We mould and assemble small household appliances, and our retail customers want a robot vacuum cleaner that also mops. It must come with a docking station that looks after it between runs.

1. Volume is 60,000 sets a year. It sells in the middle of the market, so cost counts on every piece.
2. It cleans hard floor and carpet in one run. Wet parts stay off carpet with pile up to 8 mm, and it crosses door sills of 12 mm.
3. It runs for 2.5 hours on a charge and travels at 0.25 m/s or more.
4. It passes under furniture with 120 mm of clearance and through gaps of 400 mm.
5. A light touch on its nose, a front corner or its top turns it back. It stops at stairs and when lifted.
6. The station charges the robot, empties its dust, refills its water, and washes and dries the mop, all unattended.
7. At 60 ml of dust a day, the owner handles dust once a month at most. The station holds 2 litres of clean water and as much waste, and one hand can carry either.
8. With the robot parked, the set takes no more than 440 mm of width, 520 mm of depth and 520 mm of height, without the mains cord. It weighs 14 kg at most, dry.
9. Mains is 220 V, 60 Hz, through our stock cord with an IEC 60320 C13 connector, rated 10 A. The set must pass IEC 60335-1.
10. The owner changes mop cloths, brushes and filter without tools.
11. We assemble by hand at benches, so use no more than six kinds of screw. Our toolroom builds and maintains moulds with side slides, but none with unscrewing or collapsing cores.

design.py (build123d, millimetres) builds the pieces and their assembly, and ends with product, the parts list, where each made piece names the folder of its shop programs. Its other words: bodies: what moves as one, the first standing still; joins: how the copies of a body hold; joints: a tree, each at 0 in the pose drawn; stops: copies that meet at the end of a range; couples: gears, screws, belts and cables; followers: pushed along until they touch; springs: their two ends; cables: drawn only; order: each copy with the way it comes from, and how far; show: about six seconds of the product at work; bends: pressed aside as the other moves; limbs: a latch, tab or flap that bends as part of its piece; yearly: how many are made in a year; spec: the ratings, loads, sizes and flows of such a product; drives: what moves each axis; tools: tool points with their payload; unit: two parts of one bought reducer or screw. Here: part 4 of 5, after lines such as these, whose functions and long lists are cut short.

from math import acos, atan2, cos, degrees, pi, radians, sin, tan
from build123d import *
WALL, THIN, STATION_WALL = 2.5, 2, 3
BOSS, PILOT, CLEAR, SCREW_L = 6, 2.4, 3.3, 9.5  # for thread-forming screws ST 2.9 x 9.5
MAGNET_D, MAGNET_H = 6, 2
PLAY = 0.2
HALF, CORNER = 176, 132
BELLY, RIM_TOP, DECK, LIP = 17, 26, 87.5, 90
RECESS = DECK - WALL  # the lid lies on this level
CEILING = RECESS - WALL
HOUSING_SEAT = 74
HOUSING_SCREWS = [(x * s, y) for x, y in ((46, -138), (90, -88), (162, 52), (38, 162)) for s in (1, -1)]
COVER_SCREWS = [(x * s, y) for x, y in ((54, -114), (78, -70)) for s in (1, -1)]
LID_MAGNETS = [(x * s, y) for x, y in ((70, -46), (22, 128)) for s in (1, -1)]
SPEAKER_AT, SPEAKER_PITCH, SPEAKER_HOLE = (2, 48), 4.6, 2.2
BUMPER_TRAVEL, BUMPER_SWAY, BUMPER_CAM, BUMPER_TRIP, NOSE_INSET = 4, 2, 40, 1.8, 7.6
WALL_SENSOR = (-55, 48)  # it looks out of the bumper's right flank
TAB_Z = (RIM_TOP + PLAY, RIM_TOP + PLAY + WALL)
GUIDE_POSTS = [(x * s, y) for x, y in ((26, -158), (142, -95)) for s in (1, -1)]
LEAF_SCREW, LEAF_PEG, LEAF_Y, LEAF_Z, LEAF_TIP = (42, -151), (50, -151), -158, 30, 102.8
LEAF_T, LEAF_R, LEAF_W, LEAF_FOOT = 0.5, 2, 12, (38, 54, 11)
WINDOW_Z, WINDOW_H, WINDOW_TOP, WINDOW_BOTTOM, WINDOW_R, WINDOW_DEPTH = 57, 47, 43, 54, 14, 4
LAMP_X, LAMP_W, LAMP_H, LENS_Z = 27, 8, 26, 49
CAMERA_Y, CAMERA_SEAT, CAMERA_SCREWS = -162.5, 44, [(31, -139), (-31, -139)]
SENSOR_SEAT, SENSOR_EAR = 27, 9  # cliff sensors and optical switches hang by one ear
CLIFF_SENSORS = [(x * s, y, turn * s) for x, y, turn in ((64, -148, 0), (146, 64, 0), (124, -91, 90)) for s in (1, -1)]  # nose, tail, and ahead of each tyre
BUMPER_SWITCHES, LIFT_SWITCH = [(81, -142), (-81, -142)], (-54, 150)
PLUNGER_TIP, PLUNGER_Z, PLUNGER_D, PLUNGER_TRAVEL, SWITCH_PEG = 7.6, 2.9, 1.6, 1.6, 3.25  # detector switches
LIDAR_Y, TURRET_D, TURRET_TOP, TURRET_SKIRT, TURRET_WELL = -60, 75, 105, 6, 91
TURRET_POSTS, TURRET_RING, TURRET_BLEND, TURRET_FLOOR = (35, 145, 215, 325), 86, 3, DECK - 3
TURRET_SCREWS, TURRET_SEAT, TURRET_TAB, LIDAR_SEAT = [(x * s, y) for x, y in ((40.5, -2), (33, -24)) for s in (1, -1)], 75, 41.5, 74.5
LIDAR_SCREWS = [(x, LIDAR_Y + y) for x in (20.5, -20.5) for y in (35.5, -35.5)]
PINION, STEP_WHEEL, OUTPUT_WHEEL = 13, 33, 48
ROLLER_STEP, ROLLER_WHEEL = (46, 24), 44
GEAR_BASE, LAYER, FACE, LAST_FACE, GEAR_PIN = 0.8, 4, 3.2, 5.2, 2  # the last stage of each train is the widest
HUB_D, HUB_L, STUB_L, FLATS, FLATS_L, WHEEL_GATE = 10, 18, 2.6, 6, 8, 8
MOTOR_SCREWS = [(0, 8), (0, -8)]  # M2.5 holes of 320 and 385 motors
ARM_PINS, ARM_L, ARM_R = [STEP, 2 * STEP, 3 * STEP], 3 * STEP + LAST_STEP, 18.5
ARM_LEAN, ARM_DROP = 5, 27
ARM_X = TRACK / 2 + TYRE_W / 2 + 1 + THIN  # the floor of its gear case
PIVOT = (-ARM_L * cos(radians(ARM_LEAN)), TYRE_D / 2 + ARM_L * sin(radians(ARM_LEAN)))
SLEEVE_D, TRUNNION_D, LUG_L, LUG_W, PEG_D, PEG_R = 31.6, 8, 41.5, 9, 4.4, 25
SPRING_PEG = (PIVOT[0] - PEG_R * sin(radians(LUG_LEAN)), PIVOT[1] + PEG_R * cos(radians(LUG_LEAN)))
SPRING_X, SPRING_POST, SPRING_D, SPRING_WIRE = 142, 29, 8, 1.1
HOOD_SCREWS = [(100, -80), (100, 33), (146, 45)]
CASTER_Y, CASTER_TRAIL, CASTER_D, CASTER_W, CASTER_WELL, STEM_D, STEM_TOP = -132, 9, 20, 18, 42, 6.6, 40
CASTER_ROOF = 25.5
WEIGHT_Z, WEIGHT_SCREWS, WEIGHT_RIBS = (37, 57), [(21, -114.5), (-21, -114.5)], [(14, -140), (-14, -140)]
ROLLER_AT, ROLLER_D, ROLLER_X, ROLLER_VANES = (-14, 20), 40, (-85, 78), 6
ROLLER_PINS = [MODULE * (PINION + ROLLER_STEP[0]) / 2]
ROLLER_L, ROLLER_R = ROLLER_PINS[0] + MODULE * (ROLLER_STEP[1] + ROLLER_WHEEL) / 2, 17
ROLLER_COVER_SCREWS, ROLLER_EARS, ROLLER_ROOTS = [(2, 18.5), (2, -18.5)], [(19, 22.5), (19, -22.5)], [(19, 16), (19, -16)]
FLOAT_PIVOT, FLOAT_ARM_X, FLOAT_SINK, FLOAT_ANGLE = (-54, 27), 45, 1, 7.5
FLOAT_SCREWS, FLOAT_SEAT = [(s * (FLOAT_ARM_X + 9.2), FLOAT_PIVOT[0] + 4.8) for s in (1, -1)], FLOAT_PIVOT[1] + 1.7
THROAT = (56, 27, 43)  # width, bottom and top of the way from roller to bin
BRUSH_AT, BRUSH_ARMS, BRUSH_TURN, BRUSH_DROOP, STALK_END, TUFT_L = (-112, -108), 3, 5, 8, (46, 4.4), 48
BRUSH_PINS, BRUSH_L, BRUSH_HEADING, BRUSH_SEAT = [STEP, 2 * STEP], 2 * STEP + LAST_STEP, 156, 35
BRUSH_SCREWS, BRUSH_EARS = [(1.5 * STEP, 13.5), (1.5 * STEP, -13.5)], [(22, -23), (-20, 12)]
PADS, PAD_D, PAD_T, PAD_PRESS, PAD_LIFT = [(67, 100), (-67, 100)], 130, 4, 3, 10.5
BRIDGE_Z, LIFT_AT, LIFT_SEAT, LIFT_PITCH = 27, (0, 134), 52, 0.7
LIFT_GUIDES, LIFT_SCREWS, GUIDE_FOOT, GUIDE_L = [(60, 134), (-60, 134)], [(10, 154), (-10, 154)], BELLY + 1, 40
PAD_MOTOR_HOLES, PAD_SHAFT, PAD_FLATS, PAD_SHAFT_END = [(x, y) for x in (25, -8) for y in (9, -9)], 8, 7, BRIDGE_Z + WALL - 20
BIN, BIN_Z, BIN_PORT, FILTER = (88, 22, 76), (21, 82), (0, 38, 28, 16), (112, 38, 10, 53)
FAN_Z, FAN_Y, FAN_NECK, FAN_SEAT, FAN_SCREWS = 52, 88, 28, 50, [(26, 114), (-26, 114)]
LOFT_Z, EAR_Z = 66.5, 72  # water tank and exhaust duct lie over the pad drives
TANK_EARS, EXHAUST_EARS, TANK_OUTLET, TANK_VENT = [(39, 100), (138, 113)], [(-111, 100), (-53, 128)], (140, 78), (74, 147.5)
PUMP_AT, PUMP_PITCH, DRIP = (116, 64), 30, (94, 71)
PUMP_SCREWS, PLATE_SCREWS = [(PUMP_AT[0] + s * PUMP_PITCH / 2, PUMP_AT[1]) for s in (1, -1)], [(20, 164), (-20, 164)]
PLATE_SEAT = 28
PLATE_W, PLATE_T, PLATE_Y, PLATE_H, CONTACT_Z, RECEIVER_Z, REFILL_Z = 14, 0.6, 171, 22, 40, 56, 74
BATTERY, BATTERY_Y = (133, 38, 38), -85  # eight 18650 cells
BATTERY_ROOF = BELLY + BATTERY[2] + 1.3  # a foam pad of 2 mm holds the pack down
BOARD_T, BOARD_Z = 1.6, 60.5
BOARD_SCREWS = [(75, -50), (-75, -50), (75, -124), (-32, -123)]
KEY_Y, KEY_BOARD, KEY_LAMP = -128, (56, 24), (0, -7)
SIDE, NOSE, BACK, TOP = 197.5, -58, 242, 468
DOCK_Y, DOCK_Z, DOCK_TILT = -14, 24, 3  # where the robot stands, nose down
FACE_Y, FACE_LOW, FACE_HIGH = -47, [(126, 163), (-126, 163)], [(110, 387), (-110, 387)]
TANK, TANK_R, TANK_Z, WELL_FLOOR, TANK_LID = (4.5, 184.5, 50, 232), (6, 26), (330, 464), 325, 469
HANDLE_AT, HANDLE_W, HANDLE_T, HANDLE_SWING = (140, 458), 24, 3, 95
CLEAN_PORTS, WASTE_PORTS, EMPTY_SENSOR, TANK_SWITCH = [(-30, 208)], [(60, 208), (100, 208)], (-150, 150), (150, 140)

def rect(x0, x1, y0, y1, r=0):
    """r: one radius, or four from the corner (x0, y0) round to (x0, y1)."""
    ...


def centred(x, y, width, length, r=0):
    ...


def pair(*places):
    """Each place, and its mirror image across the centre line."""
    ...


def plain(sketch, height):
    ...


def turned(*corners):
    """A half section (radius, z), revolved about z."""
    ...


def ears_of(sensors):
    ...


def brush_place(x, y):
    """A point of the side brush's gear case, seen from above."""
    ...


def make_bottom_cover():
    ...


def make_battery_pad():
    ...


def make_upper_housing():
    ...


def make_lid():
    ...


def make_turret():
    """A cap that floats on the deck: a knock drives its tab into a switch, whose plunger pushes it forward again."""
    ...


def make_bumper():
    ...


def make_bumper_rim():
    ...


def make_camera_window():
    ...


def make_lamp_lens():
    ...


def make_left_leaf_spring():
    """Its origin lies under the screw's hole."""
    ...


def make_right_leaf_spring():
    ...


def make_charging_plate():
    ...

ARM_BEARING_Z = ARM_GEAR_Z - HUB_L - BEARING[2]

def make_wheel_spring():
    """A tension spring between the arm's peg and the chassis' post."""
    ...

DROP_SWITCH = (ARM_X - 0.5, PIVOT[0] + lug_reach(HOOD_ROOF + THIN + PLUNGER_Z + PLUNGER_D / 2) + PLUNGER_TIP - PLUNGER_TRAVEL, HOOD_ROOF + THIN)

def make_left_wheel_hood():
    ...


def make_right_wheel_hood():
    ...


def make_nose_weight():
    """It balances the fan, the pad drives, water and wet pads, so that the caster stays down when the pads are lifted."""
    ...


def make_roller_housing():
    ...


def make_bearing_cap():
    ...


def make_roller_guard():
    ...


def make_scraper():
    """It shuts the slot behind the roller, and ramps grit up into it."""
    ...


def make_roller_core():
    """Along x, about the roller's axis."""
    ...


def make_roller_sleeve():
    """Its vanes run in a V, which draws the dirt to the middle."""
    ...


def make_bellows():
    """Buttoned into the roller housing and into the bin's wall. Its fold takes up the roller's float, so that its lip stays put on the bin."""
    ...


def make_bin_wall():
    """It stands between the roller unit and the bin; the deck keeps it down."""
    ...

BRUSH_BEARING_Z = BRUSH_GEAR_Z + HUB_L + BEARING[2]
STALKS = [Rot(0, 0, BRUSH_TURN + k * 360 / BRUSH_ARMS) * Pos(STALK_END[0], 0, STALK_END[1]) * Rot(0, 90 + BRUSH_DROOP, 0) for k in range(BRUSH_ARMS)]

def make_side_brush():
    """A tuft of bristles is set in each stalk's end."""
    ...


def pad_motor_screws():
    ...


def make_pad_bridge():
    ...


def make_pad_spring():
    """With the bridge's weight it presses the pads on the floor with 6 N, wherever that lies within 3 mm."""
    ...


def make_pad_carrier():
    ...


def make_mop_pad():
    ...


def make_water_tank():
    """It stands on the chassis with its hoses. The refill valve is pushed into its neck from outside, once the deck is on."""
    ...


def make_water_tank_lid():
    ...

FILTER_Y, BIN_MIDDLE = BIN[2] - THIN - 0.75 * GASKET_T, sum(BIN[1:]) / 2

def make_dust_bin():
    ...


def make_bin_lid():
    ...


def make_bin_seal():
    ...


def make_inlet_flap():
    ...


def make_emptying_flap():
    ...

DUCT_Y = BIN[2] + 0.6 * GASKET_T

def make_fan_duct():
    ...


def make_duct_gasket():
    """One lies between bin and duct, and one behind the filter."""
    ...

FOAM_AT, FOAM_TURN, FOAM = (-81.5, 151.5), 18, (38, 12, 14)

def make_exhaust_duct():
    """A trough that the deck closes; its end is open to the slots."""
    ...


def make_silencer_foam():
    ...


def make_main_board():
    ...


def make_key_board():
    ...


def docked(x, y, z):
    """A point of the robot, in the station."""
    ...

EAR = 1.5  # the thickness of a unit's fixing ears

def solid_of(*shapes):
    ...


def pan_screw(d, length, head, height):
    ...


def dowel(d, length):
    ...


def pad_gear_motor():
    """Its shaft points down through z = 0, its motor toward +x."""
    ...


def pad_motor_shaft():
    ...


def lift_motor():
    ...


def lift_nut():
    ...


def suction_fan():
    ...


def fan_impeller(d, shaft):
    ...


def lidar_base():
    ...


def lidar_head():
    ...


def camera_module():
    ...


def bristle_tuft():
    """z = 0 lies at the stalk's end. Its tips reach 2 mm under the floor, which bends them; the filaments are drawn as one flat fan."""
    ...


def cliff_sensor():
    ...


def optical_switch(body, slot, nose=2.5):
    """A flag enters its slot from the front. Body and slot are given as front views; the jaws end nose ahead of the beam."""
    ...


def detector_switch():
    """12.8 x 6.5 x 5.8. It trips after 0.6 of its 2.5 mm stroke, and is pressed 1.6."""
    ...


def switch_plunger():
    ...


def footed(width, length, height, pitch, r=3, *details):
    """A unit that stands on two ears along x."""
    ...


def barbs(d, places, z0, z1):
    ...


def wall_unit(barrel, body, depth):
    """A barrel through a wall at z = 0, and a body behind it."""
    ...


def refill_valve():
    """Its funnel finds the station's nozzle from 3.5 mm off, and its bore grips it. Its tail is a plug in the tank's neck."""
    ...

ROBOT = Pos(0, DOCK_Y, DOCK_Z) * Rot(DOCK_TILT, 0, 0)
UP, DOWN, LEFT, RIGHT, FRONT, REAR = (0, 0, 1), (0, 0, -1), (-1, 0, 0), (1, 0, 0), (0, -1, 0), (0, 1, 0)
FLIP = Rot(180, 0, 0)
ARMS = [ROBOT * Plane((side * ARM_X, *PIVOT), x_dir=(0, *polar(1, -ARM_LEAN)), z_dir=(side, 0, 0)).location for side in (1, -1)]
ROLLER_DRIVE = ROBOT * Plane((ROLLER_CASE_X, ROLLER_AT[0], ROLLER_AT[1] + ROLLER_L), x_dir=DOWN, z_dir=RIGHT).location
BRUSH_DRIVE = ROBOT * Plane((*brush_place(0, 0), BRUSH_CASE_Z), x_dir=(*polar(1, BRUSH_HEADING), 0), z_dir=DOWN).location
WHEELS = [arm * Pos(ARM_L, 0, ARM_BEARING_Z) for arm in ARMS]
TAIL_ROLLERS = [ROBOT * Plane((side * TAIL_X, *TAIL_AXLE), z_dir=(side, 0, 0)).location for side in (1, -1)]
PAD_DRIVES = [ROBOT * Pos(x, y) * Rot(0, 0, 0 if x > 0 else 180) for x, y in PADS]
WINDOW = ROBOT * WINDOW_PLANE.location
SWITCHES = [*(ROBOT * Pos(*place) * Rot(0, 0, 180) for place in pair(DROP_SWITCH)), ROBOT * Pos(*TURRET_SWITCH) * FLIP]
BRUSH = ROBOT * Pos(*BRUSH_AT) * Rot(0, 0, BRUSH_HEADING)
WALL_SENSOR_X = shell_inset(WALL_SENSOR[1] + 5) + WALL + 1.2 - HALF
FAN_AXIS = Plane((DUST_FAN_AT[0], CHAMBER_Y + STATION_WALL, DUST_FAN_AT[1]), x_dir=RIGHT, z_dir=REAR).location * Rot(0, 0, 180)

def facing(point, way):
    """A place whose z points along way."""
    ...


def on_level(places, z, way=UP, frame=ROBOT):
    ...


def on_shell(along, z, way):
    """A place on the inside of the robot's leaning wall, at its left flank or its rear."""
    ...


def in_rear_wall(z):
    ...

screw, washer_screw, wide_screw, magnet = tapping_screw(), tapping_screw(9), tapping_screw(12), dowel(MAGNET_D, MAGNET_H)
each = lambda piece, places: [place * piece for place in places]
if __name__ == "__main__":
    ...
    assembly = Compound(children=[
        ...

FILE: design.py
        *each(screw, [wheel * Pos(0, 0, -FLATS_L - WALL) * FLIP for wheel in WHEELS]),  # Wheel screw
        *each(make_wheel_spring(), [ROBOT * facing((x, SPRING_PEG[0] + PEG_D / 2, SPRING_PEG[1]), REAR) for x, in pair((SPRING_X,))]),  # Wheel spring
        ROBOT * make_left_wheel_hood(),  # Left wheel hood-1
        ROBOT * make_right_wheel_hood(),  # Right wheel hood-1
        *each(screw, on_level(pair(*HOOD_SCREWS), PIVOT[1] + WALL)),  # Hood screw
        *each(detector_switch(), SWITCHES[:2]),  # Wheel drop switch
        SWITCHES[2] * detector_switch(),  # Turret switch-1
        *each(switch_plunger(), SWITCHES),  # Switch plunger
        ROBOT * make_roller_housing(),  # Roller housing-1
        *each(screw, [ROLLER_DRIVE * Pos(*ear) for ear in ROLLER_EARS]),  # Roller drive screw
        *each(dowel(3, 12), [ROBOT * facing((s * (FLOAT_ARM_X - 2), *FLOAT_PIVOT), (s, 0, 0)) for s in (1, -1)]),  # Float pin
        *each(washer_screw, on_level(FLOAT_SCREWS, FLOAT_SEAT)),  # Float screw
        ROBOT * make_bellows(),  # Bellows-1
        ROBOT * make_bin_wall(),  # Bin wall-1
        ROBOT * Pos(0, *ROLLER_AT) * make_roller_core(),  # Roller core-1
        ROBOT * Pos(0, *ROLLER_AT) * make_roller_sleeve(),  # Roller sleeve-1
        ROBOT * make_bearing_cap(),  # Bearing cap-1
        ROBOT * make_roller_guard(),  # Roller guard-1
        ROBOT * make_scraper(),  # Scraper-1
        *each(screw, on_level([brush_place(*ear) for ear in BRUSH_EARS], BRUSH_SEAT + THIN)),  # Brush drive screw
        BRUSH * make_side_brush(),  # Side brush-1
        *each(bristle_tuft(), [BRUSH * stalk for stalk in STALKS]),  # Bristle tuft
        *each(dowel(4, GUIDE_L), [ROBOT * Pos(x, y, GUIDE_FOOT) for x, y in LIFT_GUIDES]),  # Lift guide
        ROBOT * make_pad_bridge(),  # Pad bridge-1
        *each(pad_gear_motor(), [drive * Pos(0, 0, BRIDGE_Z + WALL) for drive in PAD_DRIVES]),  # Pad motor
        *each(pad_motor_shaft(), [drive * Pos(0, 0, BRIDGE_Z + WALL) for drive in PAD_DRIVES]),  # Pad motor shaft
        *each(pan_screw(3, 6, 5.6, 2.4), on_level(pad_motor_screws(), BRIDGE_Z, DOWN)),  # Pad motor screw
        *each(make_pad_carrier(), PAD_DRIVES),  # Pad carrier
        *each(magnet, [drive * Pos(0, 0, PAD_SHAFT_END - MAGNET_H) for drive in PAD_DRIVES]),  # Pad magnet
        *each(make_mop_pad(), PAD_DRIVES),  # Mop pad
        ROBOT * lift_motor(),  # Lift motor-1
        ROBOT * Pos(*LIFT_AT, LIFT_SEAT - 28) * dowel(4, 34),  # Lift spindle-1
        ROBOT * Pos(*LIFT_AT, BRIDGE_Z + WALL) * make_pad_spring(),  # Pad spring-1
        ROBOT * Pos(*LIFT_AT, BRIDGE_Z) * lift_nut(),  # Lift nut-1
        *each(screw, on_level(LIFT_SCREWS, LIFT_SEAT + EAR)),  # Lift motor screw
        *each(cliff_sensor(), [ROBOT * Pos(x, y, SENSOR_SEAT) * Rot(0, 0, turn) for x, y, turn in CLIFF_SENSORS]),  # Cliff sensor
        *each(optical_switch(rect(-4, 4, -5.5, 6.5), rect(-5, 5, -1.6, 2.5), BUMPER_TRIP - 0.4), [ROBOT * Pos(x, y, SENSOR_SEAT) for x, y in BUMPER_SWITCHES]),  # Bumper switch
        ROBOT * Pos(*LIFT_SWITCH, SENSOR_SEAT) * optical_switch(rect(-6, 6, -6, 4), rect(-1.7, 1.7, -3.6, 4)),  # Lift home switch-1
        *each(screw, on_level(ears_of(CLIFF_SENSORS + BUMPER_SWITCHES + [LIFT_SWITCH]), SENSOR_SEAT + EAR)),  # Sensor screw
        ROBOT * Pos(*PUMP_AT, SENSOR_SEAT) * footed(20, 20, 18, PUMP_PITCH, 4, *barbs(15, [(0, 0)], 18, 28)),  # Dosing pump-1
        *each(screw, on_level(PUMP_SCREWS, SENSOR_SEAT + EAR)),  # Pump screw
        *each(make_charging_plate(), [ROBOT * Pos(x, y, PLATE_SEAT) for x, y in PLATE_SCREWS]),  # Charging plate
        *each(screw, on_level(PLATE_SCREWS, PLATE_SEAT + PLATE_T)),  # Plate screw
        ROBOT * suction_fan(),  # Suction fan-1
        ROBOT * facing((0, FAN_Y + 15, FAN_Z), FRONT) * fan_impeller(48, 3),  # Fan impeller-1
        ROBOT * make_fan_duct(),  # Fan duct-1
        *each(make_duct_gasket(), [ROBOT * Plane.XZ.offset(-y).location for y in (DUCT_Y + 0.3, BIN[2] - THIN - 0.1)]),  # Duct gasket
        *each(screw, on_level(FAN_SCREWS, FAN_SEAT + EAR)),  # Fan screw
        ROBOT * make_bumper(),  # Bumper-1
        ROBOT * make_bumper_rim(),  # Bumper rim-1
        WINDOW * make_camera_window(),  # Camera window-1
        *each(make_lamp_lens(), [WINDOW * Pos(x, -1, -WINDOW_DEPTH - 1.6) for x in (LAMP_X, -LAMP_X)]),  # Lamp lens
        ROBOT * Plane((WALL_SENSOR_X, *WALL_SENSOR), x_dir=REAR, z_dir=LEFT).location * wall_unit(3.2, centred(0, 0, 12, 10, 1), 6),  # Wall sensor-1
        *each(wide_screw, on_level(GUIDE_POSTS, TAB_Z[1] + PLAY)),  # Bumper screw
        ROBOT * Pos(*LEAF_SCREW, LEAF_Z) * make_left_leaf_spring(),  # Left leaf spring-1
        ROBOT * Pos(*pair(LEAF_SCREW)[1], LEAF_Z) * make_right_leaf_spring(),  # Right leaf spring-1
        *each(screw, on_level(pair(LEAF_SCREW), LEAF_Z + LEAF_T)),  # Leaf screw
        ROBOT * camera_module(),  # Camera module-1
        *each(screw, on_level(CAMERA_SCREWS, CAMERA_SEAT + EAR)),  # Camera screw
        ROBOT * make_nose_weight(),  # Nose weight-1
        *each(screw, on_level(WEIGHT_SCREWS, WEIGHT_Z[0] + WALL)),  # Weight screw
        ROBOT * Pos(0, 0, BOARD_Z) * make_main_board(),  # Main board-1
        *each(screw, on_level(BOARD_SCREWS, BOARD_Z + BOARD_T)),  # Main board screw
        ROBOT * make_upper_housing(),  # Upper housing-1
        *each(screw, on_level(HOUSING_SCREWS, HOUSING_SEAT - WALL, DOWN)),  # Housing screw
        *each(magnet, on_level(LID_MAGNETS, CEILING, DOWN)),  # Housing magnet
        ROBOT * Pos(0, LIDAR_Y) * make_turret(),  # Turret-1
        *each(wide_screw, on_level(TURRET_SCREWS, TURRET_SEAT - PLAY, DOWN, ROBOT * Pos(0, LIDAR_Y))),  # Turret screw
        ROBOT * Pos(0, LIDAR_Y) * lidar_base(),  # Lidar base-1
        ROBOT * Pos(0, LIDAR_Y) * lidar_head(),  # Lidar head-1
        *each(screw, on_level(LIDAR_SCREWS, LIDAR_SEAT - EAR, DOWN)),  # Lidar screw
        ROBOT * Pos(0, KEY_Y, RECESS) * Rot(0, 180, 0) * make_key_board(),  # Key board-1
        on_shell(*SPEAKER_AT, RIGHT) * FLIP * solid_of(turned((11, 0), (14, 0), (14, 2), (7, 3), (7, 5), (0, 5), (0, 1.5), (11, 0.8))),  # Speaker-1
        in_rear_wall(RECEIVER_Z) * wall_unit(2.4, centred(0, 0, 16, 10, 1), 6),  # Docking receiver-1
        in_rear_wall(REFILL_Z) * refill_valve(),  # Refill valve-1
        ROBOT * make_water_tank(),  # Water tank-1
        ROBOT * make_water_tank_lid(),  # Water tank lid-1
        ROBOT * make_exhaust_duct(),  # Exhaust duct-1
        ROBOT * Pos(*FOAM_AT, LOFT_Z + 1.6 + FOAM[2] / 2) * Rot(0, 0, FOAM_TURN) * Rot(90, 0, 0) * make_silencer_foam(),  # Silencer foam-1
        *each(screw, on_level(TANK_EARS, EAR_Z + WALL)),  # Water tank screw
        *each(screw, on_level(EXHAUST_EARS, EAR_Z, DOWN)),  # Hanger screw
        ROBOT * Pos(0, BATTERY_Y, BATTERY_ROOF - 2) * make_battery_pad(),  # Battery pad-1

        ROBOT * Pos(0, BATTERY_Y, BELLY) * plain(centred(0, 0, *BATTERY[:2], 4), BATTERY[2]),  # Battery-1
        ROBOT * make_bottom_cover(),  # Bottom cover-1
        *each(screw, on_level(COVER_SCREWS, BELLY - THIN, DOWN)),  # Bottom cover screw
        ROBOT * make_dust_bin(),  # Dust bin-1
        ROBOT * Plane.XZ.offset(-BIN[1] - THIN - 1.5).location * make_inlet_flap(),  # Inlet flap-1
        ROBOT * Pos(*BIN_PORT[:2], BIN_Z[0] - 1) * make_emptying_flap(),  # Emptying flap-1
        ROBOT * Plane.XZ.offset(-FILTER_Y).location * plain(centred(0, FILTER[3], *FILTER[:2], 2), FILTER[2]),  # Filter-1
        ROBOT * make_bin_lid(),  # Bin lid-1
        ROBOT * Pos(0, 0, BIN_Z[1] - 3) * make_bin_seal(),  # Bin seal-1
        ROBOT * make_lid(),  # Lid-1
        *each(magnet, on_level(LID_MAGNETS, CEILING)),  # Lid magnet
    ])


# ---------------------------------------------------------------- the product
def made(material, finish, *names, **words):
    return {name: {"folder": name.lower().replace(" ", "_"), "material": material, "finish": finish, **words} for name in names}


def standard(kind, *names, **words):
    return {name: {"bought": kind, **words} for name in names}


def unit(name, kind, grams, finish=None, material="ABS", **words):
    return {name: {"bought": kind, "grams": grams, "finish": finish or BLACK, "material": material, **words}}


def knurled(name, d, length):
    """The knurl that holds such a pin in the plastic is left off."""
    return unit(name, f"stainless pin {d} x {length}, knurled at one end", round(d * d * length * 0.0062, 1), "stainless steel", "stainless steel 303")


def tapped(d, pitch, places, depth):
    return [{"male": False, "d": d, "pitch": pitch, "from": [x, y, 0], "to": [x, y, depth]} for x, y in places]


def motor(name, kind, grams):
    return unit(name, kind, grams, "zinc steel", "steel DC01", threads=tapped(2.5, 0.45, MOTOR_SCREWS, -3.5)) | unit(name + " shaft", kind, 0.4, "steel", "steel C45")


def copies(name, *numbers):
    return [f"{name}-{k}" for k in numbers]


def first(name, count):
    return copies(name, *range(1, count + 1))


def one(*names):
    return [f"{name}-1" for name in names]


def joined(how, to, *others):
    return [[other, to, how] for other in others]


def at(place, *point):
    return [round(v, 3) for v in (place * Pos(*point)).position]


def way(place, direction):
    return [round(v, 5) for v in (place * Pos(*direction)).position - place.position]


def hinge(name, on, place, *point, axis=UP, **words):
    return {"name": name, "type": "hinge", "on": on, "moves": name, "at": at(place, *point), "axis": way(place, axis), **words}


def slide(name, on, place, point, axis, travel, **words):
    return {"name": name, "type": "slide", "on": on, "moves": name, "at": at(place, *point), "axis": way(place, axis), "range": [0, travel], **words}


def put(names, side=None, travel=40, place=Pos(), **words):
    return {"put": [names] if isinstance(names, str) else names, **({"from": way(place, side), "travel": travel} if side else {}), **words}


def fit(names, side, travel=40, **words):
    """A step in the robot, along its own axes."""
    return put(names, side, travel, ROBOT, **words)


def moves(names, place, *legs):
    return {"put": [names] if isinstance(names, str) else names, "path": [way(place, leg) for leg in legs]}


def group(name, *steps):
    return {"group": name, "steps": list(steps)}


WHITE, BLACK, GREY, PALE = "#ececec plastic", "black plastic", "#3a3a3c plastic", "#c8c8c8 plastic"
POM = "acetal (POM)"
WASHER_HEAD = {"finish": "zinc steel", "material": "cold-heading steel C10C", "threads": [{"male": True, "d": 2.9, "pitch": -1.305, "from": [0, 0, 0], "to": [0, 0, -SCREW_L]}]}
PIECES = {
    **made("ABS", WHITE, "Plinth", "Channel cover", "Ramp", "Wash tray", "Right side panel", "Left side panel", "Upper band", "Bag door", "Front panel"),
    **made("ABS V0", WHITE, "Rear cover", "Front frame"),
    **made("ABS V0", PALE, "Bay frame"),
    **made("PBT-GF30 V0", BLACK, "Heater cradle"),
    **made("ABS", "#b4b6b8 paint", "Silver strip"),
    **made("ABS", GREY, "Tank well", "Waste tank", "Clean tank", "Right tank lid", "Left tank lid", "Right tank handle", "Left tank handle"),
    **made("PP V0", BLACK, "Fan housing"),
    **made("silicone", "grey rubber", "Tank seal", "Bellows", "Port boot"),
    **made("rubber EPDM", "black rubber", "Inlet flap", "Emptying flap", "Scraper"),
    **made("foam", "black foam", "Port seal", "Duct gasket", "Silencer foam", "Door seal", "Bin seal", "Tank lid seal", "Battery pad", "Fan mount", "Motor filter"),
    **made("phosphor bronze", "nickel", "Charging contact", flexible=True),
    **made("brass C260", "nickel", "Charging plate"),
    **made("stainless spring steel 301", "stainless steel", "Left leaf spring", "Right leaf spring", flexible=True),
    **made("stainless steel 304", "stainless steel", "Wheel spring", "Pad spring"),
    **made("FR4", "green", "Main board", "Key board", "Control board"),
    **made("PC-ABS", BLACK, "Chassis", "Left wheel arm", "Right wheel arm", "Arm cover", "Brush gear case", "Brush gear cover", "Roller gear case", "Roller gear cover"),
    **made("ABS", BLACK, "Bottom cover", "Bumper rim", "Left wheel hood", "Right wheel hood", "Wheel", "Roller housing", "Roller guard", "Bin wall", "Fan duct", "Exhaust duct"),
    **made("ABS", WHITE, "Upper housing", "Lid", "Turret", "Bumper"),
    **made("ABS", GREY, "Pad carrier", "Bin lid"),
    **made("ABS", "clear", "Dust bin", "Water tank", "Water tank lid"),
    **made("PC", BLACK, "Camera window"),
    **made("PC", "#d8d8d8 plastic", "Lamp lens"),
    **made(POM, WHITE, "Motor pinion", "Step gear", "Roller step gear", "Output gear", "Roller gear"),
    **made("sintered bronze", "bronze", "Last step gear"),
    **made("sintered steel", "black paint", "Nose weight"),
    **made(POM, BLACK, "Caster fork", "Bearing cap", "Pad bridge"),
    **made("PA6", BLACK, "Caster roller", "Tail roller", "Roller core", "Side brush"),
    **made("TPE", "black rubber", "Tyre", "Roller sleeve"),
    **made("felt", "grey felt", "Mop pad"),
    **standard("TAPPING 2.9x9.5", "Frame screw", "Contact screw", "Side screw", "Unit screw", "Cradle screw", "Heater screw", "Control board screw", "Trim screw", "Face screw", "Fan housing screw", "Rear screw"),
    **standard("TAPPING 2.9x9.5", "Gear cover screw", "Wheel screw", "Hood screw", "Roller drive screw", "Brush drive screw", "Lift motor screw", "Sensor screw", "Pump screw"),
    **standard("TAPPING 2.9x9.5", "Plate screw", "Fan screw", "Leaf screw", "Camera screw", "Weight screw", "Main board screw", "Housing screw", "Lidar screw", "Water tank screw", "Hanger screw", "Bottom cover screw"),
    **standard("washer-head tapping screw 2.9 x 9.5", "Caster screw", "Float screw", grams=1, **WASHER_HEAD),
    **standard("tapping screw 2.9 x 9.5 with captive washer 12", "Bumper screw", "Turret screw", grams=1.3, **WASHER_HEAD),
    **standard("ISO7045 M2.5x5", "Motor screw"),  # these and the next have a locking patch
    **standard("ISO7045 M3x6", "Pad motor screw"),
    **standard("ISO2338 2x20", "Arm gear pin"),
    **standard("ISO2338 2x16", "Brush gear pin"),
    **standard("ISO2338 2x12", "Roller gear pin"),
    **knurled("Caster axle", 3, 24), **knurled("Tail axle", 3, 12), **knurled("Float pin", 3, 12), **knurled("Lift guide", 4, GUIDE_L),
    **unit("Handle pin", "flat-head stainless pin 5 x 11, knurled at its end, blackened", 2.1, "blackened steel", "stainless steel 303"),
    **standard("BEARING 688", "Bearing inner ring", "Bearing outer ring"),  # sealed on both sides; balls and seals are left out
    **standard("MAGNET 6x2", "Frame magnet", "Panel magnet", "Pad magnet", "Housing magnet", "Lid magnet", "Tank magnet"),
    **standard("FOOT 12x2", "Foot"),
    **motor("Wheel motor", "DC motor 385, 14.4 V, 9500 rpm, 8 mNm, knurled shaft, with Hall encoder", 78),
    **motor("Roller motor", "DC motor 385, 14.4 V, 9500 rpm, 8 mNm, knurled shaft", 70),
    **motor("Brush motor", "DC motor 320, 14.4 V, 6000 rpm, 1.6 mNm, knurled shaft", 36),
    **unit("Pad motor", "worm gear motor 14.4 V, 180 rpm, 0.2 Nm, hexagon shaft, with Hall encoder", 125, "zinc steel", "zinc", threads=tapped(3, 0.5, PAD_MOTOR_HOLES, 5)),
    **unit("Pad motor shaft", "worm gear motor 14.4 V, 180 rpm, 0.2 Nm, hexagon shaft, with Hall encoder", 6, "steel", "steel C45"),
    **unit("Lift motor", "N20 gear motor 12 V, 600 rpm, with M4 lead screw and encoder", 14, "zinc steel", "steel DC01"),
    **unit("Lift spindle", "N20 gear motor 12 V, 600 rpm, with M4 lead screw and encoder", 3, "steel", "stainless steel 303"),
    **unit("Lift nut", "N20 gear motor 12 V, 600 rpm, with M4 lead screw and encoder", 4, "brass", "brass C360"),
    **unit("Suction fan", "brushless fan motor 14.4 V 60 W with driver and tacho", 170),
    **unit("Fan impeller", "brushless fan motor 14.4 V 60 W with driver and tacho", 10),
    **unit("Lidar base", "360 degree lidar 5 V 1.5 W, with motor and encoder", 105),
    **unit("Lidar head", "360 degree lidar 5 V 1.5 W, with motor and encoder", 60),
    **unit("Camera module", "USB camera module 5 V 1.5 W with two line lasers and its own vision processor", 32),
    **unit("Cliff sensor", "infrared cliff sensor 3.3 V", 2),
    **unit("Wall sensor", "infrared distance sensor 3.3 V", 2),
    **unit("Bristle tuft", "tuft of nylon filaments 0.2 mm, 54 long", 0.3, "black plastic", "PA6", flexible=True),
    **unit("Bumper switch", "slotted optical switch 3.3 V", 1),
    **unit("Lift home switch", "slotted optical switch 3.3 V", 1),
    **unit("Wheel drop switch", "detector switch 30 V 0.1 A, stroke 2.5 mm", 1),
    **unit("Turret switch", "detector switch 30 V 0.1 A, stroke 2.5 mm", 1),
    **unit("Switch plunger", "detector switch 30 V 0.1 A, stroke 2.5 mm", 0.1, "red plastic", POM),
    **unit("Docking receiver", "infrared receiver and emitter 3.3 V", 2),
    **unit("Speaker", "speaker 28 mm 8 ohm 1 W", 7),
    **unit("Dosing pump", "peristaltic pump 5 V 0.5 W", 22),
    **unit("Refill valve", "silicone duckbill check valve 4 mm with funnel", 1, "grey rubber", "silicone"),
    **unit("Battery", "lithium-ion pack 14.4 V 5.2 Ah, 8 x 18650, with protection board and thermistor", 400, "blue plastic"),
    **unit("Filter", "pleated filter H11 112 x 38 x 10", 12, "white paper", "PP"),
    **unit("Power box", "power supply 220 V to 20 V 5 A, closed, with fuse, earth bar and two relays", 420),
    **unit("Water heater", "flow heater 220 V 800 W, earthed, in a PPS housing, with outlet thermistor, thermostat and thermal fuse", 160, material="PPS-GF40"),
    **unit("Dryer", "hot air blower 20 V 40 W, PTC, with thermostat and thermal fuse", 110, material="PA6-GF30"),
    **unit("Water valve", "three-way solenoid valve 20 V 3 W, one outlet twinned", 35),
    **unit("Fresh water pump", "diaphragm pump 20 V 5 W", 70),
    **unit("Air pump", "diaphragm vacuum pump 20 V 6 W with 10 kPa relief valve", 70),
    **unit("Dust fan", "vacuum motor 220 V 800 W with thermal fuse", 880, "zinc steel", "steel DC01"),
    **unit("Dust fan impeller", "vacuum motor 220 V 800 W with thermal fuse", 30, "aluminium", "aluminium A380"),
    **unit("Dust hose", "flexible suction hose 32 mm", 70, "grey rubber", "TPE", flexible=True),
    **unit("Dust bag", "nonwoven dust bag 2.5 L", 35, "white felt", "felt"),
    **unit("Mains inlet", "IEC appliance inlet C14, 10 A, snap-in, 3 mm panel", 11, material="PA6"),
    **unit("Inlet boot", "insulating boot for inlet C14, V0", 8, "black rubber", "TPE"),
    **unit("Infrared beacon", "infrared beacon and receiver 5 V", 2),
    **unit("Refill nozzle", "hose nozzle 4 mm", 2, "grey plastic"),
    **unit("Hose elbow", "silicone hose elbow 6 mm", 1, "grey rubber", "silicone"),
    **unit("Hose clip", "spring band hose clip 10 mm", 0.6, "stainless steel", "stainless spring steel 301", flexible=True),
    **unit("Inlet valve", "silicone duckbill check valve 6 mm in a plug", 1, "#dcdcdc rubber", "silicone"),
    **unit("Pick-up hose", "silicone pick-up hose 6 mm with strainer and 10 kPa check valve", 5, "#dcdcdc rubber", "silicone"),
    **unit("Air guard", "hydrophobic membrane vent 18 mm in a silicone plug", 2, "#dcdcdc rubber", "silicone"),
    **unit("Light bar", "LED light bar 5 V 0.3 W", 3, "#f8f8f8 plastic", "PC"),
    **unit("Level sensor", "capacitive level sensor 5 V", 2),
    **unit("Basin probe", "two-pin stainless water level probe 5 V", 2),
    **unit("Tank switch", "Hall switch 5 V", 1),
    **unit("Bag sensor", "infrared reflex sensor 5 V", 2),
}

# Each train: its name, the body that carries it, its place, its step gears and their teeth, its output wheel, and the motor's shaft.
SIDES = ("left", "right")
GEARING = [
    ("left wheel", "left arm", ARMS[0], ARM_PINS, [*copies("Step gear", 1, 2), "Last step gear-1"], (STEP_WHEEL, PINION), "Output gear-1", OUTPUT_WHEEL, "Wheel motor shaft-1"),
    ("right wheel", "right arm", ARMS[1], ARM_PINS, [*copies("Step gear", 3, 4), "Last step gear-2"], (STEP_WHEEL, PINION), "Output gear-2", OUTPUT_WHEEL, "Wheel motor shaft-2"),
    ("side brush", "robot", BRUSH_DRIVE, BRUSH_PINS, ["Step gear-5", "Last step gear-3"], (STEP_WHEEL, PINION), "Output gear-3", OUTPUT_WHEEL, "Brush motor shaft-1"),
    ("roller", "roller unit", ROLLER_DRIVE, ROLLER_PINS, one("Roller step gear"), ROLLER_STEP, "Roller gear-1", ROLLER_WHEEL, "Roller motor shaft-1"),
]
GEAR_BODIES, GEAR_JOINTS, COUPLES = {}, [], []
for number, (name, carrier, place, pins, gears, (wheel_teeth, pinion_teeth), driver, driver_teeth, rotor) in enumerate(GEARING, 1):
    drive = name
    for stage, (x, gear) in reversed(list(enumerate(zip([0, *pins], [f"Motor pinion-{number}", *gears])))):
        body = f"{name} gear {stage}" if stage else f"{name} rotor"
        GEAR_BODIES[body] = [gear] if stage else [gear, rotor]
        GEAR_JOINTS.append(hinge(body, carrier, place, x, 0, GEAR_BASE + stage * LAYER))
        COUPLES.append({"follows": body, "drive": drive, "ratio": -driver_teeth / (pinion_teeth if stage else PINION), "between": [gear, driver]})
        drive, driver, driver_teeth = body, gear, wheel_teeth


def gear_steps(number, case, cover, can, pins):
    """A gear case is built up from its pins to its cover screws."""
    _, _, place, _, gears, _, output, _, rotor = GEARING[number - 1]
    both = (2 * number - 1, 2 * number)
    return [
        put(case), put(pins, UP, 30, place), put([can, rotor], DOWN, 50, place), put(copies("Motor screw", *both), UP, 30, place), put(f"Motor pinion-{number}", UP, 30, place),
        *(put(gear, UP, 30, place) for gear in gears), put(output, UP, 60, place), put(cover, UP, 45, place), put(copies("Gear cover screw", *both), UP, 20, place),
    ]


def bearing(k):
    return [f"Bearing inner ring-{k}", f"Bearing outer ring-{k}"]


def wheel_module(k):
    side, arm = SIDES[k - 1], ARMS[k - 1]
    steps = gear_steps(k, f"{side.title()} wheel arm-1", f"Arm cover-{k}", f"Wheel motor-{k}", copies("Arm gear pin", 3 * k - 2, 3 * k - 1, 3 * k))
    return [group(f"{side} tyred wheel", put(f"Wheel-{k}"), put(f"Tyre-{k}", DOWN, 30, arm)),
            group(f"{side} wheel module", *steps, put(bearing(k), DOWN, 25, arm), put(f"@{side} tyred wheel", DOWN, 40, arm), put(f"Wheel screw-{k}", DOWN, 25, arm))]


def tank_steps(k, tank, side, outward, inward, *inside):
    pins = put(f"Handle pin-{2 * k - 1}", inward, 16), put(f"Handle pin-{2 * k}", outward, 16)
    return [group(f"{side} tank lid", put(f"{side} tank lid-1"), put(f"Tank lid seal-{k}", DOWN, 15)),
            group(f"{tank} tank", put(f"{tank} tank-1"), put(f"{side} tank handle-1", REAR, 120), *pins, *inside, put(f"@{side} tank lid", UP, 20)), put(f"@{tank} tank", UP, 150)]


BODIES = {
    "station": one("Plinth"),
    "front panel": [*one("Front panel"), *first("Panel magnet", 4)],
    "bag door": one("Bag door", "Door seal"),
    "waste tank": [*one("Waste tank", "Right tank lid", "Air guard", "Inlet valve", "Tank magnet"), "Tank lid seal-1", *copies("Handle pin", 1, 2)],
    "clean tank": [*one("Clean tank", "Left tank lid", "Pick-up hose"), "Tank lid seal-2", *copies("Handle pin", 3, 4)],
    "waste tank handle": one("Right tank handle"),
    "clean tank handle": one("Left tank handle"),
    "robot": [
        *one("Chassis", "Bottom cover", "Upper housing", "Turret switch", "Lidar base", "Main board", "Key board", "Battery", "Battery pad", "Nose weight", "Camera module", "Speaker", "Docking receiver", "Refill valve"),
        *one("Left wheel hood", "Right wheel hood", "Brush gear case", "Brush gear cover", "Brush motor", "Lift motor", "Lift home switch", "Pad spring", "Dosing pump", "Port boot", "Bin wall", "Bellows"),
        *one("Suction fan", "Fan duct", "Duct gasket", "Water tank", "Water tank lid", "Exhaust duct", "Silencer foam", "Left leaf spring", "Right leaf spring"),
        "Bearing outer ring-3", *copies("Motor screw", 5, 6), *copies("Gear cover screw", 5, 6),
        *(copy for name in ("Wheel spring", "Wheel drop switch", "Brush gear pin", "Float screw", "Brush drive screw", "Lift guide", "Lift motor screw", "Bumper switch", "Tail axle") for copy in first(name, 2)),
        *(copy for name in ("Pump screw", "Charging plate", "Plate screw", "Fan screw", "Leaf screw", "Camera screw", "Weight screw", "Water tank screw", "Hanger screw") for copy in first(name, 2)),
        *(copy for name in ("Bumper screw", "Main board screw", "Housing magnet", "Lidar screw", "Bottom cover screw") for copy in first(name, 4)),
        *first("Cliff sensor", 6), *first("Hood screw", 6), *first("Sensor screw", 9), *first("Housing screw", 8),
    ],
    "lid": [*one("Lid"), *first("Lid magnet", 4)],
    "bin": [*one("Dust bin", "Bin lid", "Bin seal", "Filter", "Inlet flap", "Emptying flap"), "Duct gasket-2"],
    "bumper": [*one("Bumper", "Bumper rim", "Camera window", "Wall sensor"), *first("Lamp lens", 2)],
    "turret": [*one("Turret"), *first("Turret screw", 4)],
    "turret plunger": ["Switch plunger-3"],
    "caster": one("Caster fork", "Caster axle", "Caster screw"),
    "caster roller": one("Caster roller"),
    "roller unit": [*one("Roller housing", "Roller gear case", "Roller gear cover", "Roller motor", "Roller gear pin", "Bearing cap", "Roller guard", "Scraper"),
                    *copies("Motor screw", 7, 8), *copies("Gear cover screw", 7, 8), *first("Roller drive screw", 2), *first("Float pin", 2)],
    "roller": one("Roller gear", "Roller core", "Roller sleeve"),
    "side brush": [*one("Side brush"), *first("Bristle tuft", BRUSH_ARMS), "Output gear-3", "Bearing inner ring-3"],
    "pad lift": one("Lift nut"),
    "pad float": [*one("Pad bridge"), *first("Pad motor", 2), *first("Pad motor screw", 8)],
    "lift spindle": one("Lift spindle"),
    "lidar": one("Lidar head"),
    "fan": one("Fan impeller"),
    "dust fan": one("Dust fan impeller"),
    **GEAR_BODIES,
}
for k, side in enumerate(SIDES, 1):
    BODIES[f"{side} arm"] = [f"{side.title()} wheel arm-1", f"Arm cover-{k}", f"Wheel motor-{k}", f"Bearing outer ring-{k}", *copies("Arm gear pin", 3 * k - 2, 3 * k - 1, 3 * k),
                             *copies("Motor screw", 2 * k - 1, 2 * k), *copies("Gear cover screw", 2 * k - 1, 2 * k)]
    BODIES[f"{side} wheel"] = [f"{name}-{k}" for name in ("Output gear", "Bearing inner ring", "Wheel", "Tyre", "Wheel screw")]
    BODIES[f"{side} tail roller"] = [f"Tail roller-{k}"]
    BODIES[f"{side} plunger"] = [f"Switch plunger-{k}"]
    BODIES[f"{side} pad"] = [f"{name}-{k}" for name in ("Pad motor shaft", "Pad carrier", "Pad magnet", "Mop pad")]

# Welds are ultrasonic. Foam, rubber, feet, level sensors, the tank switch and the key board are glued by their own adhesive film.
JOINS = [
    *joined("weld", "Plinth-1", "Channel cover-1"),
    *joined("glue", "Plinth-1", "Port seal-1", "Basin probe-1", *first("Foot", 4)),
    *joined("rests", "Plinth-1", "Ramp-1", "Wash tray-1"),
    *joined("glue", "Bay frame-1", "Infrared beacon-1", "Refill nozzle-1"),
    *joined("glue", "Silver strip-1", "Light bar-1"),
    *joined("press", "Tank well-1", *first("Tank seal", 3), *copies("Hose elbow", 4, 5, 6)),
    *([f"Hose clip-{k}", f"Hose elbow-{k}", "clamp"] for k in range(1, 7)),
    *joined("glue", "Tank well-1", "Tank switch-1", *first("Level sensor", 2)),
    *joined("glue", "Front frame-1", "Bag sensor-1", *first("Frame magnet", 4)),
    *joined("press", "Front frame-1", "Dust hose-1", "Dust bag-1", "Motor filter-1"),
    *joined("press", "Plinth-1", "Dust hose-1", *first("Hose elbow", 3)),
    *joined("glue", "Dust fan-1", *first("Fan mount", 2)),
    *joined("snap", "Rear cover-1", "Mains inlet-1"),
    *joined("press", "Mains inlet-1", "Inlet boot-1"),
    *joined("glue", "Front panel-1", *first("Panel magnet", 4)),
    *joined("glue", "Bag door-1", "Door seal-1"),
    *joined("press", "Waste tank-1", "Tank lid seal-1", "Air guard-1", "Inlet valve-1", *copies("Handle pin", 1, 2)),
    *joined("glue", "Waste tank-1", "Tank magnet-1"),
    *joined("press", "Clean tank-1", "Tank lid seal-2", "Pick-up hose-1", *copies("Handle pin", 3, 4)),
    ["Tank lid seal-1", "Right tank lid-1", "glue"], ["Tank lid seal-2", "Left tank lid-1", "glue"],
    *joined("press", "Chassis-1", "Port boot-1", *first("Lift guide", 2), *first("Tail axle", 2)),
    *joined("press", "Caster fork-1", "Caster axle-1"),
    *joined("press", "Left wheel arm-1", "Bearing outer ring-1", *copies("Arm gear pin", 1, 2, 3)),
    *joined("press", "Right wheel arm-1", "Bearing outer ring-2", *copies("Arm gear pin", 4, 5, 6)),
    *joined("press", "Brush gear case-1", *first("Brush gear pin", 2)),
    *joined("press", "Brush gear cover-1", "Bearing outer ring-3"),
    *joined("press", "Roller gear case-1", "Roller gear pin-1"),
    *([f"Motor pinion-{k}", train[-1], "press"] for k, train in enumerate(GEARING, 1)),
    *([f"Tyre-{k}", f"Wheel-{k}", "press"] for k in (1, 2)),
    *([f"Wheel drop switch-{k}", f"{side.title()} wheel hood-1", "glue"] for k, side in enumerate(SIDES, 1)),
    *joined("press", "Roller housing-1", *first("Float pin", 2)),
    *joined("press", "Bin wall-1", "Bellows-1"),
    *joined("clamp", "Roller guard-1", "Scraper-1"),
    *joined("snap", "Roller housing-1", "Roller guard-1"),
    *joined("press", "Roller core-1", "Roller sleeve-1"),
    *joined("glue", "Side brush-1", *first("Bristle tuft", BRUSH_ARMS)),
    *joined("snap", "Output gear-3", "Side brush-1"),
    # The cloth sticks to hook tape on its carrier and peels off for washing
    *(join for k in (1, 2) for join in joined("glue", f"Pad carrier-{k}", f"Pad magnet-{k}", f"Mop pad-{k}") + joined("magnet", f"Pad motor shaft-{k}", f"Pad magnet-{k}")),
    *joined("glue", "Fan duct-1", "Suction fan-1", "Duct gasket-1"),
    *joined("weld", "Bumper-1", "Bumper rim-1"),
    *joined("glue", "Bumper-1", "Wall sensor-1"),
    *joined("glue", "Camera window-1", "Bumper-1", *first("Lamp lens", 2)),
    *joined("glue", "Upper housing-1", "Key board-1", "Speaker-1", "Docking receiver-1", "Turret switch-1", *first("Housing magnet", 4)),
    *joined("press", "Refill valve-1", "Upper housing-1", "Water tank-1"),
    *joined("weld", "Water tank-1", "Water tank lid-1"),
    *joined("glue", "Exhaust duct-1", "Silencer foam-1"),
    *joined("glue", "Dust bin-1", "Duct gasket-2", "Inlet flap-1", "Emptying flap-1"),  # each flap along one edge only
    *joined("snap", "Dust bin-1", "Bin lid-1"),
    *joined("glue", "Bin lid-1", "Bin seal-1"),
    *joined("glue", "Chassis-1", "Battery pad-1"),
    *joined("glue", "Lid-1", *first("Lid magnet", 4)),
]

RUN = 380
CASTER_FOOT = (0, CASTER_Y - CASTER_TRAIL, 0)
UNDOCKED = {"travel.slide": RUN}
JOINTS = [
    {"name": "travel", "type": "turn-slide", "on": "station", "moves": "robot", "at": at(ROBOT, *CASTER_FOOT), "axis": [0, -RUN, -at(ROBOT, *CASTER_FOOT)[2]], "about": LEFT,
     "range": {"slide": [0, RUN], "turn": [0, DOCK_TILT]}, "after": {"pad lift": PAD_LIFT}, "loose": True},
    *(hinge(f"{side} arm", "robot", ROBOT, s * ARM_X, *PIVOT, axis=LEFT, range=[0, ARM_DROP], holds_by="load", lifted=True) for side, s in zip(SIDES, (1, -1))),
    *(hinge(f"{side} wheel", f"{side} arm", arm, ARM_L, 0, ARM_BEARING_Z) for side, arm in zip(SIDES, ARMS)),
    hinge("caster", "robot", ROBOT, 0, CASTER_Y, CASTER_ROOF),
    hinge("caster roller", "caster", ROBOT, *CASTER_FOOT[:2], CASTER_D / 2, axis=RIGHT),
    *(hinge(f"{side} tail roller", "robot", roller, 0, 0, 0) for side, roller in zip(SIDES, TAIL_ROLLERS)),
    hinge("roller unit", "robot", ROBOT, 0, *FLOAT_PIVOT, axis=RIGHT, range=[-FLOAT_SINK, FLOAT_ANGLE], holds_by="load"),
    hinge("roller", "roller unit", ROLLER_DRIVE, ROLLER_L, 0, 0),
    hinge("side brush", "robot", BRUSH_DRIVE, BRUSH_L, 0, BRUSH_BEARING_Z),
    *GEAR_JOINTS,
    slide("pad lift", "robot", ROBOT, (*LIFT_AT, BRIDGE_Z), UP, PAD_LIFT, range=[-PAD_PRESS, PAD_LIFT]),  # below 0 the nut leaves the bridge to its spring
    slide("pad float", "pad lift", ROBOT, (*LIFT_AT, BRIDGE_Z), UP, PAD_LIFT),
    hinge("lift spindle", "robot", ROBOT, *LIFT_AT, LIFT_SEAT),
    *(hinge(f"{side} pad", "pad float", drive, 0, 0, BRIDGE_Z) for side, drive in zip(SIDES, PAD_DRIVES)),
    hinge("lidar", "robot", ROBOT, 0, LIDAR_Y, TURRET_FLOOR),
    hinge("fan", "robot", ROBOT, 0, FAN_Y + 20, FAN_Z, axis=REAR),
    hinge("dust fan", "station", FAN_AXIS, 0, 0, 22),
    *(slide(f"{name} plunger", "robot", switch, (0, 0, PLUNGER_Z), FRONT, PLUNGER_TRAVEL) for name, switch in zip((*SIDES, "turret"), SWITCHES)),
    slide("turret", "robot", ROBOT, (0, LIDAR_Y, TURRET_FLOOR), REAR, PLUNGER_TRAVEL),
    slide("bumper", "robot", ROBOT, (0, -HALF, RIM_TOP), REAR, BUMPER_TRAVEL),
    slide("lid", "robot", ROBOT, (0, 0, DECK), UP, 100, after=UNDOCKED, loose=True),
    slide("bin", "robot", ROBOT, (0, 50, BIN_Z[0]), UP, 80, after={**UNDOCKED, "lid": 100}, loose=True),
    slide("front panel", "station", Pos(), (0, NOSE, 280), FRONT, 60, loose=True),
    slide("bag door", "station", Pos(), (0, FACE_Y, 250), FRONT, 30, after={"front panel": 60}, loose=True),
    *(slide(tank, "station", Pos(), (s * 95, HANDLE_AT[0], TANK_Z[0]), UP, 150, loose=True) for tank, s in (("waste tank", 1), ("clean tank", -1))),
    *(hinge(f"{tank} handle", tank, Pos(), s * 95, *HANDLE_AT, axis=RIGHT, range=[0, HANDLE_SWING], holds_by="hand") for tank, s in (("waste tank", 1), ("clean tank", -1))),
]

STOPS = [
    *({"joint": f"{side} arm", "at": end, "between": [f"{side.title()} wheel arm-1", f"{side.title()} wheel hood-1"]} for side in SIDES for end in (0, ARM_DROP)),
    {"joint": "roller unit", "at": -FLOAT_SINK, "between": one("Roller housing", "Chassis")},
    {"joint": "roller unit", "at": FLOAT_ANGLE, "between": one("Roller gear cover", "Upper housing")},
    {"joint": "pad lift", "at": -PAD_PRESS, "between": one("Pad bridge", "Chassis")},
    {"joint": "pad lift", "at": PAD_LIFT, "between": one("Pad bridge", "Lift motor")},
    {"joint": "pad float", "at": 0, "between": one("Pad bridge", "Lift nut")},
    {"joint": "pad float", "at": PAD_LIFT, "between": one("Pad bridge", "Lift motor")},
    *({"joint": "turret", "at": end, "between": one("Turret", "Upper housing")} for end in (0, PLUNGER_TRAVEL)),
    {"joint": "waste tank handle", "at": HANDLE_SWING, "between": one("Right tank handle", "Right tank lid")},
    {"joint": "clean tank handle", "at": HANDLE_SWING, "between": one("Left tank handle", "Left tank lid")},
    *({"joint": "bumper", "at": end, "between": one("Bumper rim", "Chassis")} for end in (0, BUMPER_TRAVEL)),
]

# The robot's fan opens the inlet flap and holds the other shut; the station's fan opens both.
FLAP_Y = BIN_PORT[3] / 2
FLAPS = [
    {"name": "inlet flap", "of": "Inlet flap-1", "box": [[-THROAT[0], THROAT[1] - 4, -1], [THROAT[0], THROAT[2], 2]], "at": docked(0, BIN[1] + THIN + 1.5, THROAT[2]), "axis": RIGHT, "range": [0, 70]},
    {"name": "emptying flap", "of": "Emptying flap-1", "box": [[-BIN_PORT[2], -FLAP_Y, -1], [BIN_PORT[2], 2 * FLAP_Y, 2]], "at": docked(0, BIN_PORT[1] - FLAP_Y, BIN_Z[0] - 1), "axis": LEFT, "range": [0, 50]},
]

SPRINGS = [
    *({"copy": f"Wheel spring-{k}", "from": [f"{side} arm", docked(s * SPRING_X, SPRING_PEG[0] + PEG_D / 2, SPRING_PEG[1])], "to": ["robot", docked(s * SPRING_X, SPRING_POST - PEG_D / 2, SPRING_PEG[1])]}
      for k, side, s in zip((1, 2), SIDES, (1, -1))),
    {"copy": "Pad spring-1", "from": ["pad float", docked(*LIFT_AT, BRIDGE_Z + WALL)], "to": ["robot", docked(*LIFT_AT, LIFT_SEAT)]},
    *({"copy": f"{side.title()} leaf spring-1", "from": ["robot", docked(s * LEAF_SCREW[0], LEAF_SCREW[1], LEAF_Z)], "to": ["bumper", docked(s * LEAF_TIP, LEAF_Y, LEAF_Z + 6)]} for side, s in zip(SIDES, (1, -1))),
]

# Ratings at the joint: the motor's, through its gearing, at 93 % a stage.
DRIVES = [
    *({"joint": f"{side} wheel", "by": [f"Wheel motor-{k}", f"Wheel motor shaft-{k}"], "rated": 0.36, "peak": 0.8, "speed": 490} for k, side in enumerate(SIDES, 1)),
    {"joint": "roller", "by": one("Roller motor", "Roller motor shaft"), "rated": 0.045, "peak": 0.15, "speed": 8400},
    {"joint": "side brush", "by": one("Brush motor", "Brush motor shaft"), "rated": 0.03, "peak": 0.08, "speed": 1400},
    *({"joint": f"{side} pad", "by": [f"Pad motor-{k}", f"Pad motor shaft-{k}"], "rated": 0.2, "peak": 0.4, "speed": 1080} for k, side in enumerate(SIDES, 1)),
    {"joint": "pad lift", "by": one("Lift motor", "Lift spindle"), "rated": 20, "peak": 50, "speed": 7},
    {"joint": "lidar", "by": one("Lidar base", "Lidar head"), "rated": 0.003, "peak": 0.008, "speed": 2160},
    {"joint": "fan", "by": one("Suction fan", "Fan impeller"), "rated": 0.012, "peak": 0.02, "speed": 216000},
    {"joint": "dust fan", "by": one("Dust fan", "Dust fan impeller"), "rated": 0.16, "peak": 0.3, "speed": 180000},
]

ORDER = [
    # the station
    *(group(f"elbow {k}", put(f"Hose elbow-{k}"), put(f"Hose clip-{k}", UP, 10)) for k in range(1, 7)),
    put("Plinth-1"), put("Channel cover-1", DOWN, 15), put(first("Foot", 4) + one("Basin probe"), DOWN, 20), put([f"@elbow {k}" for k in (1, 2, 3)], DOWN, 20), fit("Port seal-1", UP, 20),
    group("bay", put("Bay frame-1"), put(first("Charging contact", 2), DOWN, 60), put(first("Contact screw", 2), DOWN, 60), put(one("Infrared beacon", "Refill nozzle"), REAR, 60)),
    put("@bay", UP, 100), put(first("Frame screw", 4), DOWN, 70),
    put(one("Power box", "Heater cradle", "Dryer", "Water valve", "Fresh water pump", "Air pump", "Control board"), UP, 120), put(first("Unit screw", 10) + first("Cradle screw", 2) + first("Control board screw", 4), UP, 110),
    put("Water heater-1", UP, 60), put(first("Heater screw", 2), UP, 60),
    put("Right side panel-1", RIGHT, 50), put("Left side panel-1", LEFT, 50), put(copies("Side screw", 1, 2), FRONT, 40), put(copies("Side screw", 3, 4), REAR, 40),
    group("top", put("Tank well-1"), put(first("Tank seal", 3), UP, 150), put("Level sensor-1", FRONT, 20), put(["Level sensor-2", "Tank switch-1"], DOWN, 20), put([f"@elbow {k}" for k in (4, 5, 6)], DOWN, 20)),
    put("@top", UP, 170), put(copies("Side screw", 5, 6), FRONT, 100), put(copies("Side screw", 7, 8), REAR, 40),
    group("trim", put("Silver strip-1"), put("Upper band-1", UP, 40), put("Light bar-1", FRONT, 20)), put("@trim", FRONT, 80), put(first("Trim screw", 4), DOWN, 80),
    group("dust fan", put(one("Dust fan", "Dust fan impeller")), put("Fan mount-1", FRONT, 15), put("Fan mount-2", REAR, 15)),
    group("face", put("Front frame-1"), put(first("Frame magnet", 4), FRONT, 10), put("Motor filter-1", FRONT, 140), put("Bag sensor-1", REAR, 20), put("@dust fan", REAR, 30), put("Fan housing-1", REAR, 130), put(first("Fan housing screw", 3), REAR, 130)),
    put("@face", FRONT, 280), put(first("Face screw", 4), FRONT, 60),
    put("Dust hose-1", in_place="threaded"),  # it is bent and pushed onto its two spigots
    group("back", put("Rear cover-1"), put("Mains inlet-1", REAR, 30), put("Inlet boot-1", FRONT, 30)), put("@back", REAR, 45), put(first("Rear screw", 4), REAR, 25),
    put("Dust bag-1", FRONT, 150), group("door", put("Bag door-1"), put("Door seal-1", REAR, 20)), put("@door", FRONT, 40),
    group("panel", put("Front panel-1"), put(first("Panel magnet", 4), REAR, 10)), put("@panel", FRONT, 70),
    *tank_steps(1, "Waste", "Right", RIGHT, LEFT, put(one("Air guard", "Inlet valve"), UP, 40), put("Tank magnet-1", DOWN, 10)), *tank_steps(2, "Clean", "Left", LEFT, RIGHT, put("Pick-up hose-1", UP, 135)),
    moves("Wash tray-1", Pos(), (0, 0, 16), (0, -230, 0)), moves("Ramp-1", Pos(), (0, 0, 14), (0, -60, 0)),
    # the robot's modules
    *wheel_module(1), *wheel_module(2),
    group("brush drive", *gear_steps(3, "Brush gear case-1", "Brush gear cover-1", "Brush motor-1", first("Brush gear pin", 2)), put(bearing(3), UP, 25, BRUSH_DRIVE)),
    group("roller drive", put("Roller housing-1"), fit("Float pin-1", RIGHT, 15), fit("Float pin-2", LEFT, 15), fit("Bellows-1", REAR, 20), fit("Bin wall-1", REAR, 20)),
    group("guard", put("Roller guard-1"), moves("Scraper-1", ROBOT, (0, -6, 0), (0, 0, -15))),
    group("side brush", put("Side brush-1"), *(put(f"Bristle tuft-{k}", UP, 15, BRUSH * stalk) for k, stalk in enumerate(STALKS, 1))),
    group("roller gearing", *gear_steps(4, "Roller gear case-1", "Roller gear cover-1", "Roller motor-1", one("Roller gear pin"))),
    group("roller unit", put("@roller drive"), fit("@roller gearing", RIGHT, 60), fit(first("Roller drive screw", 2), RIGHT, 30)),
    group("roller", put("Roller core-1"), fit("Roller sleeve-1", LEFT, 180), fit("Bearing cap-1", LEFT, 15)),
    group("caster", put("Caster fork-1"), fit("Caster roller-1", DOWN, 25), fit("Caster axle-1", RIGHT, 30)),
    group("pad drives", put("Pad bridge-1"), fit("Lift nut-1", DOWN, 15), *(fit([f"Pad motor-{k}", f"Pad motor shaft-{k}"], UP, 40) for k in (1, 2)), fit(first("Pad motor screw", 8), DOWN, 30)),
    *(group(f"{side} pad", put(f"Pad carrier-{k}"), fit(f"Pad magnet-{k}", DOWN, 10), fit(f"Mop pad-{k}", DOWN, 10)) for k, side in enumerate(SIDES, 1)),
    group("blower", put(one("Suction fan", "Fan impeller")), fit("Fan duct-1", FRONT, 15), fit("Duct gasket-1", FRONT, 10)),
    group("window", put("Camera window-1"), put(first("Lamp lens", 2), DOWN, 10, WINDOW)),
    group("bumper", put("Bumper-1"), moves("@window", WINDOW, (0, 0, -15), (0, -80, 0)), fit("Bumper rim-1", DOWN, 20), fit("Wall sensor-1", RIGHT, 20)),
    group("water tank", put("Water tank-1"), fit("Water tank lid-1", UP, 10)),
    group("exhaust", put("Exhaust duct-1"), fit("Silencer foam-1", UP, 20)),
    group("deck", put("Upper housing-1"), fit(first("Housing magnet", 4), UP, 10), fit("Turret-1", UP, 30), fit(first("Turret screw", 4), DOWN, 60), fit(["Turret switch-1", "Switch plunger-3"], DOWN, 70),
          fit(one("Lidar base", "Lidar head"), DOWN, 80), fit(first("Lidar screw", 4), DOWN, 60),
          fit("Key board-1", DOWN, 70), fit("Speaker-1", LEFT, 15), fit("Docking receiver-1", FRONT, 20), fit(["@exhaust"], DOWN, 70), fit(first("Hanger screw", 2), DOWN, 60)),
    group("open bin", put("Dust bin-1"), fit(["Inlet flap-1", "Duct gasket-2"], UP, 65), fit("Filter-1", UP, 65), fit("Emptying flap-1", DOWN, 10)),
    group("bin lid", put("Bin seal-1"), fit("Bin lid-1", UP, 20)),
    group("bin", put("@open bin"), fit("@bin lid", UP, 20)),
    group("lid", put("Lid-1"), fit(first("Lid magnet", 4), DOWN, 10)),

    group("robot",
          put("Chassis-1"), fit("@caster", DOWN, 45), fit("Caster screw-1", UP, 45), fit(first("Lift guide", 2), UP, 60), fit("Port boot-1", UP, 30),
          fit("Tail roller-1", DOWN, 20), fit("Tail axle-1", RIGHT, 15), fit("Tail roller-2", DOWN, 20), fit("Tail axle-2", LEFT, 15),
          fit(first("Cliff sensor", 6) + first("Bumper switch", 2) + one("Lift home switch", "Dosing pump") + first("Charging plate", 2), UP, 70), fit(first("Sensor screw", 9) + first("Pump screw", 2) + first("Plate screw", 2), UP, 70),
          fit("@left wheel module", UP, 90), fit("@right wheel module", UP, 90), fit(first("Wheel spring", 2), UP, 30), fit(one("Left wheel hood", "Right wheel hood"), UP, 50),
          fit(first("Hood screw", 6), UP, 50), *(fit([f"Wheel drop switch-{k}", f"Switch plunger-{k}"], UP, 15) for k in (1, 2)),
          fit("@roller unit", UP, 90), fit(first("Float screw", 2), UP, 60), moves("@roller", ROBOT, (-7, 0, 0), (0, 0, -50)), fit("@guard", DOWN, 25),
          fit("@brush drive", UP, 80), fit(first("Brush drive screw", 2), UP, 50),
          fit("@pad drives", UP, 70), fit("Pad spring-1", UP, 40), fit(one("Lift motor", "Lift spindle"), UP, 60), fit(first("Lift motor screw", 2), UP, 40), fit("@blower", UP, 70), fit(first("Fan screw", 2), UP, 45),
          fit("@water tank", UP, 40), fit(first("Water tank screw", 2), UP, 30),
          fit("@bumper", UP, 90), fit(first("Bumper screw", 4), UP, 40), fit(one("Left leaf spring", "Right leaf spring"), UP, 40), fit(first("Leaf screw", 2), UP, 40),
          moves("Camera module-1", ROBOT, (0, 6, 0), (0, 0, 60)), fit(first("Camera screw", 2), UP, 50), fit("Nose weight-1", UP, 45), fit(first("Weight screw", 2), UP, 45),
          fit("Main board-1", UP, 40), fit(first("Main board screw", 4), UP, 35),
          fit("@deck", UP, 80), fit(first("Housing screw", 8), DOWN, 70), fit("Refill valve-1", REAR, 35),
          fit("Battery pad-1", DOWN, 60), fit("Battery-1", DOWN, 60), fit("Bottom cover-1", DOWN, 20), fit(first("Bottom cover screw", 4), DOWN, 20),
          fit("@side brush", DOWN, 20), fit("@left pad", DOWN, 30), fit("@right pad", DOWN, 30), fit("@bin", UP, 80), fit("@lid", UP, 25)),
    fit("@robot", FRONT, RUN + 20),
]

WIRE, RED, HOSE = "black rubber", "red rubber", "#dcdcdc rubber"
TERMINALS = 4.4  # between the ends of a pair of wires
PACK_PLUG_Z, DROP_PINS, WELL_OUTLET = BOARD_Z - 16.5, DROP_SWITCH[1] + 5, (WASTE_PORTS[0][1] - 13, WELL_FLOOR - 10)


def cable(d, *corners, body="robot", ends_on=None, finish=WIRE):
    """Straight runs through the corners, with bends of radius 4 d, or 7 if that is more, and tighter ones where the runs leave too little room."""
    points = [Vector(docked(*c) if body == "robot" else c) for c in corners]
    runs = [b - a for a, b in zip(points, points[1:])]
    need = [0, *(tan(radians(a.get_angle(b)) / 2) for a, b in zip(runs, runs[1:])), 0]
    through = [(points[0], runs[0])]
    for k in range(1, len(runs)):
        radius = min(max(4 * d, 7), *(0.98 * runs[i].length / (need[i] + need[i + 1]) for i in (k - 1, k)))
        through += [(points[k] + run.normalized() * side * radius * need[k], run) for side, run in ((-1, runs[k - 1]), (1, runs[k]))]
    through.append((points[-1], runs[-1]))
    bodies = [body] * (len(through) - 1) + [ends_on or body]
    return [{"d": d, "finish": finish, "through": [[on, [round(v, 2) for v in point], [round(v, 3) for v in run.normalized()]] for on, (point, run) in zip(bodies, through)]}]
